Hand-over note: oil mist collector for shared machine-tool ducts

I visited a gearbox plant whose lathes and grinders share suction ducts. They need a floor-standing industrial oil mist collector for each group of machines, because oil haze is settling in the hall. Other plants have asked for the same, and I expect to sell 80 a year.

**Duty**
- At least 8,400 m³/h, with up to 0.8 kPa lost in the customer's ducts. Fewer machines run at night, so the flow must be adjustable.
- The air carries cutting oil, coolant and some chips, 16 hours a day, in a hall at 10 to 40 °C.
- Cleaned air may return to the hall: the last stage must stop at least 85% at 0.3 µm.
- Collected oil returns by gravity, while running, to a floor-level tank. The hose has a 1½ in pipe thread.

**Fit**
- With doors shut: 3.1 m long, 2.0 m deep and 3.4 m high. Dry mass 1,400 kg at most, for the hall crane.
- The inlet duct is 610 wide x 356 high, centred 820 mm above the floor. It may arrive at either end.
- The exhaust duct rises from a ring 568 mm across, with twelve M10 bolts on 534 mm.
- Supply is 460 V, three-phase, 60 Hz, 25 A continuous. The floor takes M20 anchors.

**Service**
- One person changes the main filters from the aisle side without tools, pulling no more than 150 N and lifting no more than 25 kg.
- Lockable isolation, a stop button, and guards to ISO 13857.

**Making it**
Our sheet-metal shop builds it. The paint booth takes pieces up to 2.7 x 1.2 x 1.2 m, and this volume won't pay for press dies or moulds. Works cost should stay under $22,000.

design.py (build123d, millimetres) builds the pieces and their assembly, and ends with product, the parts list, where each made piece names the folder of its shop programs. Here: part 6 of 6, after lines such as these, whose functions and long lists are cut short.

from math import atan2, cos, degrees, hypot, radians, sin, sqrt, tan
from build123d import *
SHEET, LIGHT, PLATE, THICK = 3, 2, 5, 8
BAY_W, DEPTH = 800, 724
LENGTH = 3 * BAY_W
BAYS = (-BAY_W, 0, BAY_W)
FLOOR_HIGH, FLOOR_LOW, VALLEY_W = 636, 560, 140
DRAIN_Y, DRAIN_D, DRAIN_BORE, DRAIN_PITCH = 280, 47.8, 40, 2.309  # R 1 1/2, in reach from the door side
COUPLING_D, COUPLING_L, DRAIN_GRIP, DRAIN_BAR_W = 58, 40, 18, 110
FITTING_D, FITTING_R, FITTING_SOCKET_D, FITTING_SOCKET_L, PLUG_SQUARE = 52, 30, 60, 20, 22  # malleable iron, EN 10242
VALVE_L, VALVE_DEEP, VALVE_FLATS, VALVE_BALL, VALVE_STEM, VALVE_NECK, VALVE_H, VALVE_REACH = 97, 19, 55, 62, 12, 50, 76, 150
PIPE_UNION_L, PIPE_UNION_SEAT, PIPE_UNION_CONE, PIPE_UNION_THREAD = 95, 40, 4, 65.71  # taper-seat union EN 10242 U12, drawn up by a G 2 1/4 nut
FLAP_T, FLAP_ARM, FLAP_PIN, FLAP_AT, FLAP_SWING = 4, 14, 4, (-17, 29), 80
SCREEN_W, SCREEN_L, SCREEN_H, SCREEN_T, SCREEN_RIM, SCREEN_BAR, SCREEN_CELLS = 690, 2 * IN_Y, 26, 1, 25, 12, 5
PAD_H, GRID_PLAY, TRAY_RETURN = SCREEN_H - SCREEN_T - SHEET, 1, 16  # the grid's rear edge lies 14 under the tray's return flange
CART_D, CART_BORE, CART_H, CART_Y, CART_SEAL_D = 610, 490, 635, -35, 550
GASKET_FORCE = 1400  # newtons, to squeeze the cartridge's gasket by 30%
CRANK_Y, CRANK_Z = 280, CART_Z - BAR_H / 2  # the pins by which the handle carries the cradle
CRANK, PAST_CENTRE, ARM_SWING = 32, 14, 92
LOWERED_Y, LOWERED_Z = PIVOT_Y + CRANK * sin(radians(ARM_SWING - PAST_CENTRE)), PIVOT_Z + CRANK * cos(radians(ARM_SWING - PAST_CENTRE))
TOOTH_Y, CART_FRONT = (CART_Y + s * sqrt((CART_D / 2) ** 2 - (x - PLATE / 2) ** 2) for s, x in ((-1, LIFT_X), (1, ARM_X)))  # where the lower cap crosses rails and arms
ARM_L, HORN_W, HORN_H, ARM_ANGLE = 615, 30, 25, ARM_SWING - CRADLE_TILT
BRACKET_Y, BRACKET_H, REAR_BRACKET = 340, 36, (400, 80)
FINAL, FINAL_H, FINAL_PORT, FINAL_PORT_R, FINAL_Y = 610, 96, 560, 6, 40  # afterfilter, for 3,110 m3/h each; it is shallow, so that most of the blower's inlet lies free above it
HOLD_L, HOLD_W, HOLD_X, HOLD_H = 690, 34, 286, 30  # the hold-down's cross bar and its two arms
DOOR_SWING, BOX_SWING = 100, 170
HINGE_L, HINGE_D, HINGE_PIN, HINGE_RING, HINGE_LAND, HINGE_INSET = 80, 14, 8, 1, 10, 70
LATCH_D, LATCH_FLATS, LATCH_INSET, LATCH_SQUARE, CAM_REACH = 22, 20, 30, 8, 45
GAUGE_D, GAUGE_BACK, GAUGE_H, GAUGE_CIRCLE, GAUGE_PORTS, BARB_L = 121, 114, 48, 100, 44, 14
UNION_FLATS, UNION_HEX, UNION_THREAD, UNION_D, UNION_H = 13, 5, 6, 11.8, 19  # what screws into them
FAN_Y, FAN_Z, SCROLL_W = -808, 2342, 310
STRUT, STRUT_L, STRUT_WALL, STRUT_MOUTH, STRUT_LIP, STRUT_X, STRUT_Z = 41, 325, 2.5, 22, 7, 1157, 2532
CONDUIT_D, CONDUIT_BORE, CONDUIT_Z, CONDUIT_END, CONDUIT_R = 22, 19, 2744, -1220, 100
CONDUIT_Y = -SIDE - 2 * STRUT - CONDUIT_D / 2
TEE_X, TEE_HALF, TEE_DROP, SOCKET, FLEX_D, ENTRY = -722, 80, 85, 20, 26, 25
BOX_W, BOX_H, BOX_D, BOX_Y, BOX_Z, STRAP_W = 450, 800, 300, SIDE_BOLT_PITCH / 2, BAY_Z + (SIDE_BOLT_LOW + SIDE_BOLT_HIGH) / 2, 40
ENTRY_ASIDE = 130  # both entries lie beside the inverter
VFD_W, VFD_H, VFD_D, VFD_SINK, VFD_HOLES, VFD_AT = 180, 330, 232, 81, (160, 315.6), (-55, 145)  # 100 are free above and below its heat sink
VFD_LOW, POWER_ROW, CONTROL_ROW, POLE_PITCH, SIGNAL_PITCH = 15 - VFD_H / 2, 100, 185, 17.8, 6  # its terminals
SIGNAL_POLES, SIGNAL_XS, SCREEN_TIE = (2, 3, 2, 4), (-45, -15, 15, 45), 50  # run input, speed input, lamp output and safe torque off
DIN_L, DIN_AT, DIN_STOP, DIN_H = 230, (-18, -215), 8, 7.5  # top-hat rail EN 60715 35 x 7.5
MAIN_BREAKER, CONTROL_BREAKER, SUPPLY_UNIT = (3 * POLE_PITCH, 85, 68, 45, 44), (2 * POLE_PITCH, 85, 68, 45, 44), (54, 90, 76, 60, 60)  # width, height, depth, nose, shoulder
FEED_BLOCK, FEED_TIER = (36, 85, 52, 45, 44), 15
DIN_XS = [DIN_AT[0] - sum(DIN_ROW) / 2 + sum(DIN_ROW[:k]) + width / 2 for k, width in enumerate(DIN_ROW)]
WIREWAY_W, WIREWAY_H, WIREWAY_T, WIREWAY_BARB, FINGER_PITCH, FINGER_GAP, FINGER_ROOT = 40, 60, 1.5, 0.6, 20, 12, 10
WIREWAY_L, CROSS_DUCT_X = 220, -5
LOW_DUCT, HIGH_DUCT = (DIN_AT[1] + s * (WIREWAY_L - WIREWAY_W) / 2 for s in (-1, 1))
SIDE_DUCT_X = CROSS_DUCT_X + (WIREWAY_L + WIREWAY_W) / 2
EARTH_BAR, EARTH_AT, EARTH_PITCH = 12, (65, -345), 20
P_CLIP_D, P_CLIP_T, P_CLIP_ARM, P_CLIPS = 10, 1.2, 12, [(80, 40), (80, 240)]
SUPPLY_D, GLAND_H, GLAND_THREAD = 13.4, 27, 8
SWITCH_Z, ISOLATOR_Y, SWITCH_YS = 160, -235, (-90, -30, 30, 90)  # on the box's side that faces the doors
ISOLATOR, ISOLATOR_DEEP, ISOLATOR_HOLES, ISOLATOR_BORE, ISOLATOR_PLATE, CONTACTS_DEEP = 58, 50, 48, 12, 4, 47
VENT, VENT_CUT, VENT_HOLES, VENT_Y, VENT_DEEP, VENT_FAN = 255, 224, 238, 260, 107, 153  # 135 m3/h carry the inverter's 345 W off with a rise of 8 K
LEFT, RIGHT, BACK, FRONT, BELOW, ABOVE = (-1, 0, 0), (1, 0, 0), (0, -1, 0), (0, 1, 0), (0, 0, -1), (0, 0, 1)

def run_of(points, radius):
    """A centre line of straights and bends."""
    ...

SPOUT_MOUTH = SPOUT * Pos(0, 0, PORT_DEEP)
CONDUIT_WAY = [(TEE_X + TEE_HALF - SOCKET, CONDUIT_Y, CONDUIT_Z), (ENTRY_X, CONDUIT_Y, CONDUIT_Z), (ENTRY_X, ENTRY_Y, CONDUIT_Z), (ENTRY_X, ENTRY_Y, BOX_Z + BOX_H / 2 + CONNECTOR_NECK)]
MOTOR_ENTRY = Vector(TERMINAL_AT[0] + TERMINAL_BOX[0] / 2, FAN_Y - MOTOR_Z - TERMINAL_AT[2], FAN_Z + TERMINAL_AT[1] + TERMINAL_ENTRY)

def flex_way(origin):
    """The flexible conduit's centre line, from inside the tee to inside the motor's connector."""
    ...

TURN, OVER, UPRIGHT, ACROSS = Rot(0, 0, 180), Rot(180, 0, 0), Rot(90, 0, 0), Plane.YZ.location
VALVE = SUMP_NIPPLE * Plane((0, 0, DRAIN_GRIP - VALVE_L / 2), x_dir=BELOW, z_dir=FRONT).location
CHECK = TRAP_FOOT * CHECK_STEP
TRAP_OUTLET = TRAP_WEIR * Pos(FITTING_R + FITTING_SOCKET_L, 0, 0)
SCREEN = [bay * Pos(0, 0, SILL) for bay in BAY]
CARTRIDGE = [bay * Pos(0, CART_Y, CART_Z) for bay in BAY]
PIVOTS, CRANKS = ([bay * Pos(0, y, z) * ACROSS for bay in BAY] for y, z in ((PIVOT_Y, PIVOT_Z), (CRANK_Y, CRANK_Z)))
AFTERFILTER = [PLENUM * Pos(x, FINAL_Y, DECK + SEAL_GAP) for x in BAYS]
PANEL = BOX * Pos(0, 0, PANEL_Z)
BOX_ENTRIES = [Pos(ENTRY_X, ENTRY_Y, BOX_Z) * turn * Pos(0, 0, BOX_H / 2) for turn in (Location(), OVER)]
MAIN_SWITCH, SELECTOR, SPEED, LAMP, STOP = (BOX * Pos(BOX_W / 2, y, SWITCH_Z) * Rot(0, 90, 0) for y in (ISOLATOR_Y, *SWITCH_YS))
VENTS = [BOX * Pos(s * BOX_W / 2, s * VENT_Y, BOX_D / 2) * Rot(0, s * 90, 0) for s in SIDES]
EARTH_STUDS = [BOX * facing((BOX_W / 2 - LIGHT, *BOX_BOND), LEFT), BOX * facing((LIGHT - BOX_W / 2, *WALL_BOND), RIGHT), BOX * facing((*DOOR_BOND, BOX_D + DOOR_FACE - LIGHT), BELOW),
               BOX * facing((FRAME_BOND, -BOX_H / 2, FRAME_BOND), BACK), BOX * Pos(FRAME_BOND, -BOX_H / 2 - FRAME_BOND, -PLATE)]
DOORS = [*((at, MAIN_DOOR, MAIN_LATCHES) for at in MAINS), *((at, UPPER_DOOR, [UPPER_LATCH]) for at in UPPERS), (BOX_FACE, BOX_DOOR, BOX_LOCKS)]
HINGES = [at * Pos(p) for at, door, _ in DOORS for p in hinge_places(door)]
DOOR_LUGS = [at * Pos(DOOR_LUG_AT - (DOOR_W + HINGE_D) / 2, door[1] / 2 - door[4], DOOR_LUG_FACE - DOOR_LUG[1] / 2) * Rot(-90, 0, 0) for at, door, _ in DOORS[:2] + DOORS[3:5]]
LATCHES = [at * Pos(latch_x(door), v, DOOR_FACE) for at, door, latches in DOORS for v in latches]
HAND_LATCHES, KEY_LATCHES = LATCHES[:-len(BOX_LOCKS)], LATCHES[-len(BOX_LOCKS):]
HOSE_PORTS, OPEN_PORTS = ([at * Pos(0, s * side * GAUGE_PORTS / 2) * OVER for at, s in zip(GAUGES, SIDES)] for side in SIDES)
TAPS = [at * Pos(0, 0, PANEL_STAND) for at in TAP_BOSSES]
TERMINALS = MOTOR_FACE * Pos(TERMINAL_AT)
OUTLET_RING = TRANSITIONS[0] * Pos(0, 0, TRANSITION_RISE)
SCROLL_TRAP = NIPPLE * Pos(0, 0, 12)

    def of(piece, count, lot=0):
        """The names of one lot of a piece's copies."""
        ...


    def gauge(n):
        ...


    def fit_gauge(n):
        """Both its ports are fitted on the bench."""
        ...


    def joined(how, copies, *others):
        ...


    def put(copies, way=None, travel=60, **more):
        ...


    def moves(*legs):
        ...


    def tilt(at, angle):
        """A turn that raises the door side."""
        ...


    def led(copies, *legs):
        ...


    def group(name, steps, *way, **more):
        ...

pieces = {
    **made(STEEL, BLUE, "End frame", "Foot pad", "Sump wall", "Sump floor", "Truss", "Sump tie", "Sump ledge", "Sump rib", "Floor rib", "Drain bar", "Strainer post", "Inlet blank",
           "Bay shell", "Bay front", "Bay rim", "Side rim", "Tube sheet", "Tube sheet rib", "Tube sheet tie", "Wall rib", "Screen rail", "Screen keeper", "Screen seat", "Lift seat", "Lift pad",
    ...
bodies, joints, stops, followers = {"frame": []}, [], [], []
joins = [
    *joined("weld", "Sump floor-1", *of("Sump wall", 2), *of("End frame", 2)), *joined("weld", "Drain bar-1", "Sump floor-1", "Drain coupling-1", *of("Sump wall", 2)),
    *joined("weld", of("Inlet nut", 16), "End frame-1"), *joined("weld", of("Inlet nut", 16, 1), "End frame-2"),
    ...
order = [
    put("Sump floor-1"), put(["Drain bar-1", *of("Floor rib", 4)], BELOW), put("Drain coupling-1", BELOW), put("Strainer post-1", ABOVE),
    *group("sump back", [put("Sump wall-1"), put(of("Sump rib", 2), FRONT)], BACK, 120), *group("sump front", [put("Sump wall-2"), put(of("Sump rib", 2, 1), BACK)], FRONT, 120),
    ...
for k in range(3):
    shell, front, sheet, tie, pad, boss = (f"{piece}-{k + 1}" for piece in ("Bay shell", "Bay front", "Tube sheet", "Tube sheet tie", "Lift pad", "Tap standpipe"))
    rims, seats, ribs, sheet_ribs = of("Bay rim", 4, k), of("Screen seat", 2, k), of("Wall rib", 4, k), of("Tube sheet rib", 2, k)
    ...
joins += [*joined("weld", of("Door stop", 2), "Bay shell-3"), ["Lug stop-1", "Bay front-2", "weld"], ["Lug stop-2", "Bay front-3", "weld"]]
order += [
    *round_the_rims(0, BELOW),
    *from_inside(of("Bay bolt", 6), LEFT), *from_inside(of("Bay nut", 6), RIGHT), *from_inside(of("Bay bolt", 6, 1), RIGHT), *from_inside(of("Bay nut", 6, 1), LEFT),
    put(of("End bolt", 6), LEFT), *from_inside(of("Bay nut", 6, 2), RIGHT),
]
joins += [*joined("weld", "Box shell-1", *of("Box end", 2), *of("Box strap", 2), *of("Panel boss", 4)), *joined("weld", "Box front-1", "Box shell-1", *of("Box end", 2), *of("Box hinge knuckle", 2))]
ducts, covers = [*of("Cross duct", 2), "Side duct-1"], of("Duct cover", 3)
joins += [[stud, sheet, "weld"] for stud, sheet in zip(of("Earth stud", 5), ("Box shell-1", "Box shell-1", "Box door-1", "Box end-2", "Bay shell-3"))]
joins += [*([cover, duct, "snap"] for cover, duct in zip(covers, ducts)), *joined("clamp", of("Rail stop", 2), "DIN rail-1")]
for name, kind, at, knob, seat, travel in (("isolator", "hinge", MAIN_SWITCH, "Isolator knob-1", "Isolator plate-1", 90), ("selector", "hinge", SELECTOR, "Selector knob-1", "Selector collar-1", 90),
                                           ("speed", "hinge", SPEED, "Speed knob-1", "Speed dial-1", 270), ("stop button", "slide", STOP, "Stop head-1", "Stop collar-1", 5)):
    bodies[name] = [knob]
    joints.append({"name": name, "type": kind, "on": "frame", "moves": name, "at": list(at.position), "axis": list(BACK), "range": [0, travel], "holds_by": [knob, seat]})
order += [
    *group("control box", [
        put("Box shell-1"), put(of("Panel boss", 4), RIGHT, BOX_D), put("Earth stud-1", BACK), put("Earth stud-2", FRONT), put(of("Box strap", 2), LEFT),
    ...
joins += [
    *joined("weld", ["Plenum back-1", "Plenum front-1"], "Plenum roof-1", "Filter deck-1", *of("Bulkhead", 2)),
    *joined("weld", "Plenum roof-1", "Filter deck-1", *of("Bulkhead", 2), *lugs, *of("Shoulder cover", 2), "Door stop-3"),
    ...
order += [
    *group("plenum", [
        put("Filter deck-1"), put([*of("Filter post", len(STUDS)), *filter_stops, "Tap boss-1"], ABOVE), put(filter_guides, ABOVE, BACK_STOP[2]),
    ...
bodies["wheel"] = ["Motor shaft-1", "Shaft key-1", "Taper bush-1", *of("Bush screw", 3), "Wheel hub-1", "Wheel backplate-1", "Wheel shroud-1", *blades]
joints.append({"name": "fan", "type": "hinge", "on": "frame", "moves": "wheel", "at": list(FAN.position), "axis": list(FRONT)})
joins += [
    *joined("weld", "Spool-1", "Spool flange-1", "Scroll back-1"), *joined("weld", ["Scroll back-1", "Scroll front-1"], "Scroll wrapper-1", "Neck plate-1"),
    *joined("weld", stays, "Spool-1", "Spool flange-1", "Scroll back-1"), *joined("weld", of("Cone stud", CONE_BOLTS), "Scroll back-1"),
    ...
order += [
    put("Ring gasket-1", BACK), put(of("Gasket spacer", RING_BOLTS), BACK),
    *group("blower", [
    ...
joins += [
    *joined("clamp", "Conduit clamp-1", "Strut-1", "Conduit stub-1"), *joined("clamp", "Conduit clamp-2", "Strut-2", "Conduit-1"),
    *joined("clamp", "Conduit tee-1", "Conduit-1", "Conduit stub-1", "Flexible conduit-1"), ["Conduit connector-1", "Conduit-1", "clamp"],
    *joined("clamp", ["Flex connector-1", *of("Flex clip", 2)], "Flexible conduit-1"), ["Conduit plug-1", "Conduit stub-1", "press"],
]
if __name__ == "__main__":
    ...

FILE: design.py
    order += [
        put(of("Strut", 2), BACK), *(put(of("Channel nut", 2, k), ABOVE, STRUT_L) for k in range(2)), put(of("Strut bolt", 4), FRONT),
        led("Conduit-1", (ABOVE, SOCKET + 4), (RIGHT, LENGTH)), put("Conduit tee-1", LEFT), put("Conduit stub-1", LEFT), put("Conduit plug-1", LEFT), put(of("Conduit clamp", 2), BACK),
        led(of("Flex clip", 2), (BACK, 20), (BELOW, 400)), put("Flexible conduit-1", in_place="threaded"), led(of("Clip nut", 2), (BACK, 20), (BELOW, 400)),
        put(covers[:2], RIGHT, BOX_D), put(covers[2], RIGHT, BOX_D), put("Terminal lid-1", ABOVE, 450),
        put(of("Toothed washer", 2), ABOVE, 470), put(of("Lid screw", 2), ABOVE, 470),
    ]

    # Doors, each on two weld-on hinges and drawn onto its seal by quarter-turn latches; the bolted inlet guard keeps the wheel out of reach, so they need no interlock.
    door_sets = [
        *((f"door {k + 1}", skin, of("Main stile", 2, k), of("Door rail", 3, k), f"Main door seal-{k + 1}", f"Bay front-{k + 1}", (2 * k + 1, 2 * k + 2))
          for k, skin in enumerate([*of("Main door", 2), "Gauge door-1"])),
        *((f"upper door {k + 1}", f"Upper door-{k + 1}", of("Upper stile", 2, k), [f"Door rail-{n + 2 * k}" for n in (10, 11)], f"Upper door seal-{k + 1}", "Plenum front-1", (k + 7,)) for k in range(3)),
        ("box door", "Box door-1", of("Box stile", 2), of("Box rail", 2), "Box door seal-1", "Box front-1", (10, 11)),
    ]
    latch_sets = list(zip(*(of(by_hand, len(HAND_LATCHES)) + of(by_key, len(KEY_LATCHES)) for by_hand, by_key in (("Latch housing", "Lock housing"), ("Latch handle", "Lock insert"))),
                          *(of(piece, len(LATCHES)) for piece in ("Latch nut", "Latch cam", "Cam screw"))))
    door_steps, unlatched = [], {}
    door_lugs = dict(zip(("door 1", "door 2", "upper door 1", "upper door 2"), of("Door lug", len(DOOR_LUGS))))
    joins.append(["Drip fitting-1", "Drip leg-1", "clamp"])
    for k, (door, skin, door_stiles, door_rails, seal, jamb, latches) in enumerate(door_sets):
        at, sizes, _ = DOORS[k]
        out, inward, hinge_side, swing = (RIGHT, LEFT, BACK, BOX_SWING) if door == "box door" else (FRONT, BACK, RIGHT, DOOR_SWING)
        housings, handles, nuts, cams, screws = zip(*(latch_sets[n - 1] for n in latches))
        hinge_sockets, studs = (of("Box hinge socket", 2), [put("Earth stud-3", inward)]) if door == "box door" else (of("Hinge socket", 2, k), [])
        fitted, fittings = {"Gauge door-1": (["Gauge gasket-1", *gauge(1), *of("Gauge screw", 3), "Drip leg-1"], [*fit_gauge(1), put(of("Gauge screw", 3), inward), put("Drip leg-1", inward)]),
                            "Box door-1": (["Earth stud-3", "Earth nut-3"], [put("Earth nut-3", inward)])}.get(skin, ([], []))
        unlatched[door] = {f"latch {n}": 90 for n in latches}
        lug = [door_lugs[door]] if door in door_lugs else []
        bodies[door] = [skin, *door_stiles, *door_rails, *lug, seal, *hinge_sockets, *housings, *nuts, *fitted]
        joins += [*joined("weld", skin, *door_stiles, *door_rails, *lug, *hinge_sockets), *joined("weld", door_stiles, *door_rails), *joined("glue", seal, *door_stiles, *door_rails[:2])]
        joints.append({"name": door, "type": "hinge", "on": "frame", "moves": door, "at": list(HINGES[2 * k].position), "axis": list(BELOW), "range": [0, swing],
                       "after": unlatched[door], "holds_by": [cams[0], jamb]})
        for n, housing, handle, cam, screw in zip(latches, housings, handles, cams, screws):
            bodies[f"latch {n}"] = [handle, cam, screw]
            joints.append({"name": f"latch {n}", "type": "hinge", "on": door, "moves": f"latch {n}", "at": list(LATCHES[n - 1].position), "axis": list(out), "range": [0, 90], "holds_by": [handle, housing]})
        door_steps += group(door, [
            put(skin), *studs, put(door_stiles, inward), put(door_rails, inward), put(hinge_sockets + lug, inward), put(seal, inward),
            put(housings + handles, out), put(nuts, inward), put(cams, inward), put(screws, inward), *fittings,
        ], turn={"at": list((at * Pos(sizes[2] / 2, 0, -SHEET)).position), "axis": list(ABOVE), "angle": 2}, path=moves((hinge_side, CAM_REACH - LATCH_INSET + 2), (out, 200)))
        door_steps.append(led(of("Hinge pin", 2, k), (ABOVE, HINGE_L + 5), (out, 200)))

    # Filters and lifts: lowering a handle draws the cradle forward and lets both its ends down. A cartridge is pushed home against the rails' fixed teeth;
    # raising the handle draws the bars back under it, so that it stays at the teeth and rises straight onto its seat.
    home, drawn_out = CRANK_Y - LOWERED_Y, CRANK_Y + ARM_L - HORN_W / 2 - CART_FRONT
    for k, x in enumerate(BAYS):
        n = k + 1
        opened = {**unlatched[f"door {n}"], f"door {n}": DOOR_SWING}
        bars, ties, arms, pins, clips = of("Support bar", 2, k), of("Cradle tie", 2, k), of("Handle arm", 2, k), of("Pivot pin", 4, k), of("E-clip", 4, k)
        grip, rod, rear, front, hold_down = (f"{piece}-{n}" for piece in ("Handle grip", "Lift rod", "Rear bracket", "Front bracket", "Hold-down bar"))
        cone, foot, head, gasket, *caps = (f"{piece}-{n}" for piece in ("Drain cone", "Foot potting", "Head potting", "Cartridge gasket", "Drain cap", "End cap"))
        tray, pad, grid, pull = (f"{piece}-{n}" for piece in ("Screen tray", "Mesh pad", "Screen grid", "Screen pull"))
        lift_rails, clinch_nuts, pull_screws, lift_bolts = of("Lift rail", 2, k), of("Clinch nut", 2, k), of("Pull screw", 2, k), of("Lift bolt", 4, k)
        hooks, grid_ribs, lift_nuts = of("Hold-down arm", 2, k), of("Screen rib", SCREEN_CELLS - 1, k), of("Lift nut", 4, k)
        walls = [f"{piece}-{n}" for piece in ("Inner liner", "Pleat pack", "Outer liner")]
        bodies |= {f"handle {n}": [*arms, grip, *pins[2:], *clips[2:]], f"cradle {n}": [*bars, *ties], f"cartridge {n}": [*caps, cone, foot, head, *walls, gasket],
                   f"screen {n}": [tray, pad, grid, *grid_ribs, pull, *clinch_nuts, *pull_screws]}
        joins += [*joined("weld", lift_rails, rear, front, rod), *joined("weld", bars, *ties), *joined("weld", grip, *arms), *joined("weld", hold_down, *hooks)]
        joins += [*joined("weld", grid, *grid_ribs), *joined("press", clinch_nuts, grid)]  # the ribs are stitched on, and the nuts pressed in after plating
        joins += [*joined("glue", foot, caps[0], cone, *walls), *joined("glue", head, caps[1], *walls), [caps[0], cone, "glue"], [caps[1], gasket, "glue"]]  # each end is set into the wet resin in its cap
        joints += [
            {"name": f"handle {n}", "type": "hinge", "on": "frame", "moves": f"handle {n}", "at": list(PIVOTS[k].position), "axis": list(LEFT), "range": [0, ARM_SWING],
             "after": opened, "holds_by": [arms[0], front]},
            {"name": f"cradle {n}", "type": "hinge", "on": f"handle {n}", "moves": f"cradle {n}", "at": list(CRANKS[k].position), "axis": list(RIGHT), "range": [-0.2, ARM_SWING]},
            {"name": f"cartridge {n}", "type": "slide", "on": f"cradle {n}", "moves": f"cartridge {n}", "at": list(CARTRIDGE[k].position), "axis": list(FRONT), "range": [home, drawn_out],
             "after": {**opened, f"handle {n}": ARM_SWING}, "comes_out": True, "lifts_off": True},
            {"name": f"screen {n}", "type": "slide", "on": "frame", "moves": f"screen {n}", "at": list(SCREEN[k].position), "axis": list(FRONT), "range": [0, DEPTH],
             "after": opened, "comes_out": True},
        ]
        followers.append({"joint": f"cradle {n}", "between": [bars[0], rod], "toward": 1})
        stops += [*({"joint": f"handle {n}", "at": end, "between": [arms[0], front]} for end in (0, ARM_SWING)), {"joint": f"screen {n}", "at": 0, "between": [tray, f"Bay shell-{n}"]},
                  *({"joint": f"cartridge {n}", "at": end, "between": [caps[0], stop]} for end, stop in ((home, lift_rails[0]), (drawn_out, arms[0])))]
        order += [
            *group(f"lift {n}", [
                put(rear), put(lift_rails, FRONT), put(rod, RIGHT, REAR_BRACKET[0] + 10), put(front, FRONT, 100), *group(f"cradle {n}", [put(bars[0]), put(ties, RIGHT), put(bars[1], RIGHT)], ABOVE),
            ], FRONT, DEPTH + 20),
            led(of("Flange nut", 4, k), (FRONT, 30), (ABOVE, 120), (FRONT, DEPTH)), led(of("Lift shim", 2, k), (ABOVE, 60), (FRONT, 150)),
            *(led(bolts, (way, 60), (ABOVE, 60), (FRONT, 150)) for bolts, way in ((lift_bolts[:2], RIGHT), (lift_bolts[2:], LEFT))),
            *(led(nuts, (way, -16), (ABOVE, 60), (way, 80), (FRONT, 150)) for nuts, way in ((lift_nuts[:2], RIGHT), (lift_nuts[2:], LEFT))),
            *group(f"screen {n}", [
                put(tray),
                *group(f"grid {n}", [put(grid), put(grid_ribs, ABOVE), led(clinch_nuts, (BACK, 10), (BELOW, 30)), put(pad, BELOW)],
                       turn=tilt(SCREEN[k] * Pos(0, SCREEN_T - SCREEN_L / 2, SCREEN_T), 2.5), path=moves((FRONT, TRAY_RETURN), (ABOVE, 60))),
                put(pull, FRONT), put(pull_screws, FRONT),
            ], FRONT, DEPTH + 20),
            *group(f"cartridge {n}", [
                put(caps[0]), put(cone, ABOVE), *(put(wall, ABOVE, CART_H + 10) for wall in walls[::2]), put(foot, in_place="poured"), put(walls[1], ABOVE, CART_H + 10),
                *group(f"cartridge head {n}", [put(caps[1]), put(head, in_place="poured")], ABOVE), put(gasket, ABOVE),
            ], FRONT, DEPTH),
            *group(f"handle {n}", [put(arms[0]), put(grip, RIGHT), put(arms[1], RIGHT)], turn=tilt(PIVOTS[k], -80), path=moves((ABOVE, 60), (FRONT, 200))),
            *(led(pair, (way, 30), (FRONT, 100)) for pair, way in ((pins[::2], LEFT), (pins[1::2], RIGHT))), put(clips, FRONT, 100),
            led([f"Afterfilter {part}-{n}" for part in ("frame", "media", "gasket")], (ABOVE, 10), (FRONT, DEPTH)),
            *group(f"hold-down {n}", [put(hold_down), put(hooks, ABOVE)], FRONT, DEPTH, turn=tilt(AFTERFILTER[k] * Pos(0, -FINAL / 2, FINAL_H + HOLD_H), 1.7)),
            led(of("Wing nut", 2, k), (ABOVE, 20), (FRONT, 100)),
        ]
    stops += [{"joint": door, "at": DOOR_SWING, "between": [skin, stop]} for door, skin, stop in (("door 3", "Gauge door-1", "Door stop-1"), ("upper door 3", "Upper door-3", "Door stop-3"))]
    stops += [{"joint": door, "at": DOOR_SWING, "between": [lug, stop]} for (door, lug), stop in zip(door_lugs.items(), of("Lug stop", len(DOOR_LUGS)))]
    order += [put(of("Hinge ring", len(HINGES)), ABOVE, 10), *door_steps]

    # Drain: the valve hangs straight under the sump. The trap is screwed up on the bench with thread sealant, joined to the valve by the union, and filled.
    # With the valve shut it comes off to be cleaned, and the sump can be let out into a pail. A hose leads from its upper tee to the site's floor-level return tank
    bodies |= {"drain valve": ["Valve lever-1"], "check valve": ["Check flap-1"]}
    joints += [
        {"name": "drain valve", "type": "hinge", "on": "frame", "moves": "drain valve", "at": list(VALVE.position), "axis": list(FRONT), "range": [0, 90], "holds_by": ["Valve lever-1", "Drain valve-1"]},
        {"name": "check valve", "type": "hinge", "on": "frame", "moves": "check valve", "at": list((CHECK * UPRIGHT * Pos(FLAP_AT)).position), "axis": list(BACK), "range": [0, FLAP_SWING], "holds_by": "load"},
    ]
    stops.append({"joint": "check valve", "at": 0, "between": ["Check flap-1", "Check valve-1"]})
    order += [
        put("Trap nipple-4", BELOW), put(["Drain valve-1", "Valve lever-1"], BELOW), *group("union", [put("Union tail-1"), put("Union nut-1", ABOVE, PIPE_UNION_L)], BELOW, VALVE_REACH),
        *group("trap", [put("Trap tee-1"), *(put(copies, way) for copies, way in (
            ("Trap plug-1", LEFT), ("Trap nipple-1", RIGHT), (["Check valve-1", "Check flap-1"], RIGHT), ("Trap nipple-2", RIGHT), ("Trap elbow-1", RIGHT), ("Trap nipple-3", ABOVE),
            ("Trap tee-2", ABOVE), ("Trap plug-2", ABOVE), ("Drop pipe-1", ABOVE), ("Union socket-1", ABOVE)))], path=moves((BELOW, DRAIN_GRIP), (LEFT, 100), (FRONT, 200))),
    ]

    # Wiring. Supply: 460 V 60 Hz three-phase, 22 A, by the site's cable through the gland, the isolator, the feed block and a 30 A breaker to the inverter (6 mm2).
    # Blower motor, 11.2 kW, 17.5 A: from the inverter by four 4 mm2 cores in the steel conduit, the tee and the flexible conduit.
    # Filter fan, 24 V 0.4 A: from the rail power supply, which hangs on two phases behind a 2 A breaker.
    # Controls, on the inverter's own 24 V and 10 V DC: the stop button opens both safe-torque-off channels, the selector starts, the knob sets the speed, the lamp shows that it runs.
    # They cross the motor's cores, so each has a screened cable, with its screen earthed at the inverter.
    # The inverter is set to 60 Hz at most and to the motor's 17.5 A, and after a stop starts only when the selector is turned on anew.
    # It skips 100 rpm about 1,320, 1,590 and 2,170, where the blower sways by 1.5 mm/s; the motor should rock only above 4,200.
    # Gauges: a 6 mm hose each, to the room between tube sheet and deck; their other ports breathe from the room behind them, by a drip leg in the mist and a filter in the clean air.
    def in_box(x, y, z):
        """A point over the mounting panel."""
        return list((PANEL * Pos(x, y, z)).position)

    def ferrules(on, at, out, pitch=POLE_PITCH, row=FRONT):
        return {"on": on, "by": "ferrule", "at": at, "out": list(out), "row": list(row), "pitch": pitch}

    def on_rail(on, k, size, way, count, right=0, up=0):
        return ferrules(on, in_box(DIN_XS[k] + right, DIN_AT[1] + way[2] * size[1] / 2, DIN_H + size[4] / 2 + up), way, size[0] / count)

    def on_bar(k, way):
        return ferrules("Earth bar-1", in_box(EARTH_AT[0] + (k - 1.5) * EARTH_PITCH, EARTH_AT[1] + way[2] * EARTH_BAR / 2, 1.5 * EARTH_BAR), way)

    def on_stud(k, out=BELOW):
        return {"on": f"Earth stud-{k + 1}", "by": "ring M6", "at": list((EARTH_STUDS[k] * Pos(0, 0, 3)).position), "out": list(out), "row": list(EARTH_STUDS[k].z_axis.direction)}

    def on_inverter(poles_right, row=POWER_ROW, pitch=POLE_PITCH):
        return ferrules("Inverter-1", in_box(VFD_AT[0] + poles_right * pitch, VFD_AT[1] + VFD_LOW, row), BELOW, pitch)

    def on_isolator(way):
        return ferrules("Isolator body-1", list((MAIN_SWITCH * Pos(-way[0] * ISOLATOR / 2, 0, 12 - ISOLATOR_DEEP)).position), way, row=ABOVE)

    def on_contacts(on, at):
        return ferrules(on, list((at * Pos(0, 0, -CONTACTS_DEEP)).position), BACK, SIGNAL_PITCH, RIGHT)

    def clipped(k):
        return {"by": f"Cable clip-{k + 1}", "at": in_box(*P_CLIPS[k], P_CLIP_D / 2 + P_CLIP_T), "along": list(ABOVE)}

    def dressed(*via, inside=None):
        return {"via": [in_box(*p) if isinstance(p, tuple) else p for p in via], "dressed": True, **({"in": inside} if inside else {})}

    def slot(k, y, side, z):
        """The way from a cross duct's middle out through one of its slots."""
        x = CROSS_DUCT_X + k * FINGER_PITCH
        return [(x, y, z), (x, y + side * 0.7 * WIREWAY_W, z)]

    def riser(z):
        """The way up the side duct."""
        return [(SIDE_DUCT_X, y, z) for y in (LOW_DUCT, HIGH_DUCT)]

    def colour(net):
        return {"L1": "brown", "L2": "black", "L3": "grey", "U": "brown", "V": "black", "W": "grey", "PE": "green-yellow"}.get(net.split()[0], "blue")

    def cores(nets, size, amps, start="a", end="b", skip=0):
        return [[net, f"{start}.{k + 1}", f"{end}.{k + 1 + skip}", f"{size} mm2 {colour(net)}", amps * (net != "PE")] for k, net in enumerate(nets)]

    def harness(name, ends, runs, wires, holds=None, **more):
        return {"name": name, "after": "Flexible conduit-1", "ends": dict(zip("abcde", ends)), "holds": holds or {}, "runs": runs, "wires": wires, **more}

    def control(name, on, at, k, length, nets, amps):
        """From a device in the box's side to its terminals on the inverter; each cable swings a little further out than the last."""
        x, z = VFD_AT[0] + SIGNAL_XS[k], CONTROL_ROW + (k - 2) * 12
        tie = {"tie": "Inverter cable plate-1", "at": in_box(x, VFD_AT[1] + VFD_LOW - SCREEN_TIE, CONTROL_ROW), "along": list(ABOVE)}
        cable = {"kind": f"{len(nets)}x0.5 screened cable", "from": "a", "to": "b",
                 "cores": [[net, str(pin), str(pin), core, amps] for pin, (net, core) in enumerate(zip(nets, ("white", "brown", "green", "yellow")), 1)]}
        return harness(name, [on_contacts(on, at), on_inverter(SIGNAL_XS[k] / SIGNAL_PITCH, CONTROL_ROW, SIGNAL_PITCH)],
                       [["a", length, in_box(x + 65, 10 * k - 150, z), "t", SCREEN_TIE - 5, "b"]], [], {"t": tie}, cables=[cable])

    def hose(name, k, way, length, *points):
        port = HOSE_PORTS[k] * Pos(0, 0, UNION_H)
        return {"name": name, "runs": [["a", length, *map(list, points), "b"]], "cables": [{"kind": "PU hose 6x4", "d": 6, "from": "a", "to": "b"}],
                "ends": {"a": {"on": f"Gauge fitting-{k + 1}", "by": "fitting", "at": list(port.position), "out": list(BACK)},
                         "b": {"on": f"Pressure tap-{k + 1}", "by": "fitting", "at": list((TAPS[2 + k] * Pos(0, 0, BARB_L)).position), "out": list(way)}}}

    LINES, ON_THE_BENCH = ("L1", "L2", "L3"), "Inverter screw-4"  # the panel is wired before it goes into the box
    switched, fused = ([f"{line} {state}" for line in LINES] for state in ("switched", "fused"))
    (feed_top, feed_foot), (main_top, main_foot), (control_top, control_foot), (supply_top, supply_foot) = (
        [on_rail(on, k, size, way, count) for way, count in zip((ABOVE, BELOW), poles)] for k, (on, size, poles) in enumerate(
            (("Feed block-1", FEED_BLOCK, (3, 3)), ("Main breaker-1", MAIN_BREAKER, (3, 3)), ("Control breaker-1", CONTROL_BREAKER, (2, 2)), ("Power supply-1", SUPPLY_UNIT, (3, 2))), 1))
    outside, gland, stripped = (list((BOX_ENTRIES[1] * Pos(0, 0, z)).position) for z in (85, 20, -30))
    rigid, flexible = run_of(CONDUIT_WAY[::-1], CONDUIT_R), flex_way((0, 0, 0))
    to_motor = [*(bend @ (k / 3) for bend in rigid.order_edges() if bend.geom_type == GeomType.CIRCLE for k in range(4)), (TEE_X, CONDUIT_Y, CONDUIT_Z),
                *(flexible @ (k / 45) for k in range(46)), MOTOR_ENTRY]
    harnesses = [
        harness("Supply", [{"by": "strip", "at": stripped, "along": list(ABOVE)}, on_isolator(RIGHT), on_bar(0, BELOW), {"by": "open", "at": outside, "out": list(ABOVE)}],
                [["d", 65, "g", 50, "a"], dressed("a", 0, (ENTRY_ASIDE, -330, 113), (ENTRY_ASIDE, -300, 215), (187, ISOLATOR_Y, 215), "b"),
                 dressed("a", 0, (ENTRY_ASIDE, -335, 113), (-25, -335, 113), (-25, -385, 113), (-25, -385, 18), (35, -385, 18), "c")],
                [*cores(LINES, 6, 22), ["PE", "a.4", "c.1", "6 mm2 green-yellow"]], {"g": {"by": "Cable gland-1", "at": gland, "along": list(ABOVE)}},
                cables=[{"kind": "4x6 cable", "d": SUPPLY_D, "from": "d", "to": "a", "cores": [[net, str(k), str(k), colour(net), 22 * (net != "PE")] for k, net in enumerate((*LINES, "PE"), 1)]}]),
        harness("Isolator to feed block", [{**on_isolator(LEFT), "after": "Isolator screw-4"}, feed_top],
                [dressed("a", 0, (187, ISOLATOR_Y, 28), (SIDE_DUCT_X, ISOLATOR_Y, 28), riser(28)[1], *slot(-4, HIGH_DUCT, -1, 28), "b")], cores(switched, 6, 22), after=ON_THE_BENCH),
        harness("Main breaker feed", [feed_foot, main_foot], [dressed("a", 0, *slot(-4, LOW_DUCT, 1, 28)[::-1], *slot(-2, LOW_DUCT, 1, 28), "b")], cores(switched, 6, 22), after=ON_THE_BENCH),
        harness("Control breaker feed", [on_rail("Feed block-1", 1, FEED_BLOCK, BELOW, 3, -FEED_BLOCK[0] / 6, FEED_TIER), control_foot],
                [dressed("a", 0, *slot(-4, LOW_DUCT, 1, 45)[::-1], *slot(0, LOW_DUCT, 1, 45), "b", inside="Cross duct-1")], cores(switched[:2], 2.5, 0.2), after=ON_THE_BENCH),
        harness("Breaker to inverter", [main_top, on_inverter(-1.5)],
                [dressed("a", 0, *slot(-2, HIGH_DUCT, -1, 45)[::-1], *slot(-4, HIGH_DUCT, 1, 45), (-82, -45, POWER_ROW), "b")], cores(fused, 6, 22), after=ON_THE_BENCH),
        harness("Power supply feed", [control_top, supply_top, on_bar(1, ABOVE)],
                [dressed("a", 0, *slot(0, HIGH_DUCT, -1, 45)[::-1], *slot(2, HIGH_DUCT, -1, 45), "b"),
                 dressed("c", 0, slot(3, LOW_DUCT, -1, 18)[0], *riser(45), *slot(3, HIGH_DUCT, -1, 45), "b", inside="Side duct-1")],
                [*cores(("L1 control", "L2 control"), 1.5, 0.2), *cores(["PE"], 1.5, 0, start="c", skip=2)], after=ON_THE_BENCH),
        harness("Inverter earth", [on_bar(2, ABOVE), on_inverter(-3.5)],
                [dressed("a", 0, slot(4, LOW_DUCT, -1, 18)[0], *riser(15), *slot(-5, HIGH_DUCT, 1, 15), (-110, -45, 25), (-117, -45, POWER_ROW), "b")], cores(["PE"], 6, 0), after=ON_THE_BENCH),
        harness("Box earth", [on_bar(3, BELOW), on_stud(0)], [dressed("a", 0, (95, -385, 18), (215, -385, 43), "b")], cores(["PE"], 6, 0)),
        harness("Cabinet earth", [on_stud(3, FRONT), on_stud(4, FRONT)], [dressed("a", 0, (80, -405, 23), (80, -440, -17), "b")], cores(["PE"], 6, 0)),
        harness("Door earth", [on_stud(1), on_stud(2)], [["a", 430, in_box(-185, -170, 250), "b"]], [["PE", "a.1", "b.1", "6 mm2 flex green-yellow"]], after=f"Hinge pin-{len(HINGES)}"),
        harness("Filter fan", [supply_foot, {"on": "Filter fan-1", "by": "lead", "at": list((VENTS[0] * Pos(-VENT_FAN / 2, VENT_Y + LOW_DUCT, 20 - VENT_DEEP)).position), "out": list(LEFT)}],
                [dressed("a", 0, *slot(2, LOW_DUCT, 1, 45)[::-1], (0, LOW_DUCT, 12), (-140, LOW_DUCT, 12), "b", inside="Cross duct-1")], cores(("+24V", "0V"), 0.75, 0.4)),
        control("Selector", "Selector contacts-1", SELECTOR, 0, 355, ("RUN", "RUN 24V"), 0.01),
        control("Speed knob", "Speed dial-1", SPEED, 1, 345, ("SPEED 0V", "SPEED", "SPEED 10V"), 0.001),  # the wiper is the middle terminal
        control("Run lamp", "Run lamp-1", LAMP, 2, 355, ("LAMP 0V", "RUNNING"), 0.02),
        control("Stop button", "Stop contacts-1", STOP, 3, 380, ("STO1 24V", "STO1", "STO2 24V", "STO2"), 0.01),
        harness("Motor", [on_inverter(2), {"on": "Motor-1", "by": "screw", "at": list((TERMINALS * Pos(20, -22, 0)).position), "out": list(RIGHT), "row": list(FRONT), "pitch": POLE_PITCH}],
                [dressed("a", 0, (-19, -50, POWER_ROW), (80, -50, 80), (80, -35, 6), "c1", 0, "c2"), dressed("c2", 0, (80, 290, 6), (ENTRY_ASIDE, 340, 113), *map(list, to_motor), "b", inside="Conduit-1")],
                cores(("U", "V", "W", "PE"), 4, 17.5), {"c1": clipped(0), "c2": clipped(1)}),
        hose("Cartridge gauge hose", 0, BELOW, 460, (1060, 270, 1700), (1140, 200, 1730)),
        hose("Afterfilter gauge hose", 1, ABOVE, 575, (1120, 210, 2460)),
    ]

    hose_port = SCROLL_TRAP * SPOUT_MOUTH
    product = {
        "name": "Three-cartridge oil mist collector",
        "yearly": 80,
        "pieces": pieces, "bodies": bodies, "joins": joins, "joints": joints, "stops": stops, "followers": followers, "order": order, "harnesses": harnesses,
        "drives": [{"joint": "fan", "by": ["Motor-1", "Motor shaft-1"], "rated": 30.5, "peak": 46, "speed": 21000, "brake": False}],  # the inverter limits the peak to 150%
        "tools": [{"on": f"Support bar-{2 * k + 1}", "at": list(CARTRIDGE[k].position), "payload_kg": 45} for k in range(3)],
        "carries": [{"on": of("Support bar", 2, k), "newtons": GASKET_FORCE} for k in range(3)],
        "stands": False, "mounted": of("Foot pad", 4),
        "show": [
            {"move": {"isolator": 90, "selector": 90, "speed": 270}, "seconds": 0.4},
            {"move": {"fan": 1440}, "seconds": 1.5, "steady": True},
            {"move": {"isolator": 0, "selector": 0, **unlatched["door 1"], **unlatched["door 3"], **unlatched["upper door 2"], **unlatched["box door"]}, "seconds": 0.5},
            {"move": {"door 1": DOOR_SWING, "door 3": DOOR_SWING, "upper door 2": DOOR_SWING, "box door": DOOR_SWING}, "seconds": 1.2},
            {"move": {"handle 1": ARM_SWING, "screen 3": 450}, "seconds": 1.2},
            {"move": {"cartridge 1": 650}, "seconds": 1.4},
        ],
        "spec": {
            "grams": 1160000,
            "size": [2811, 1813, 3041], "volts": 460, "watts": 11200,
            "work": [{"drive": "handle 1", "by": "arm", "out": "cradle 1", "travel": 90, "newtons": GASKET_FORCE * CRANK}],  # N mm at the crank
            "loads": [{"joint": "fan", "newton_metres": 46}, {"joint": "handle 1", "newtons": 150}],
            "flows": [{"of": "mineral oil", "in": [0, DRAIN_Y, FLOOR_LOW - COUPLING_L / 4], "out": list((TRAP_OUTLET * Pos(-FITTING_SOCKET_L / 2, 0, 0)).position), "bore": 30,
                       "open": {"drain valve": 0, "check valve": FLAP_SWING}, "shut": {"drain valve": 90, "check valve": FLAP_SWING}},
                      {"of": "air", "in": [0, 0, FAN_Z + 100], "out": list(OUTLET_RING.position), "bore": 60}],
            "mates": [["Trap tee-2", "G1 1/2", list(TRAP_OUTLET.position), list(RIGHT)], ["Scroll trap-1", "G1/2 port", list(hose_port.position), list(hose_port.z_axis.direction)],
                      ["Wheel hub-1", "QD hub SDS"], ["Taper bush-1", "keyed hub 1 5/8 in"],
                      ["Box shell-1", "22 hole", list(STOP.position), list(FRONT)]],
        },
    }
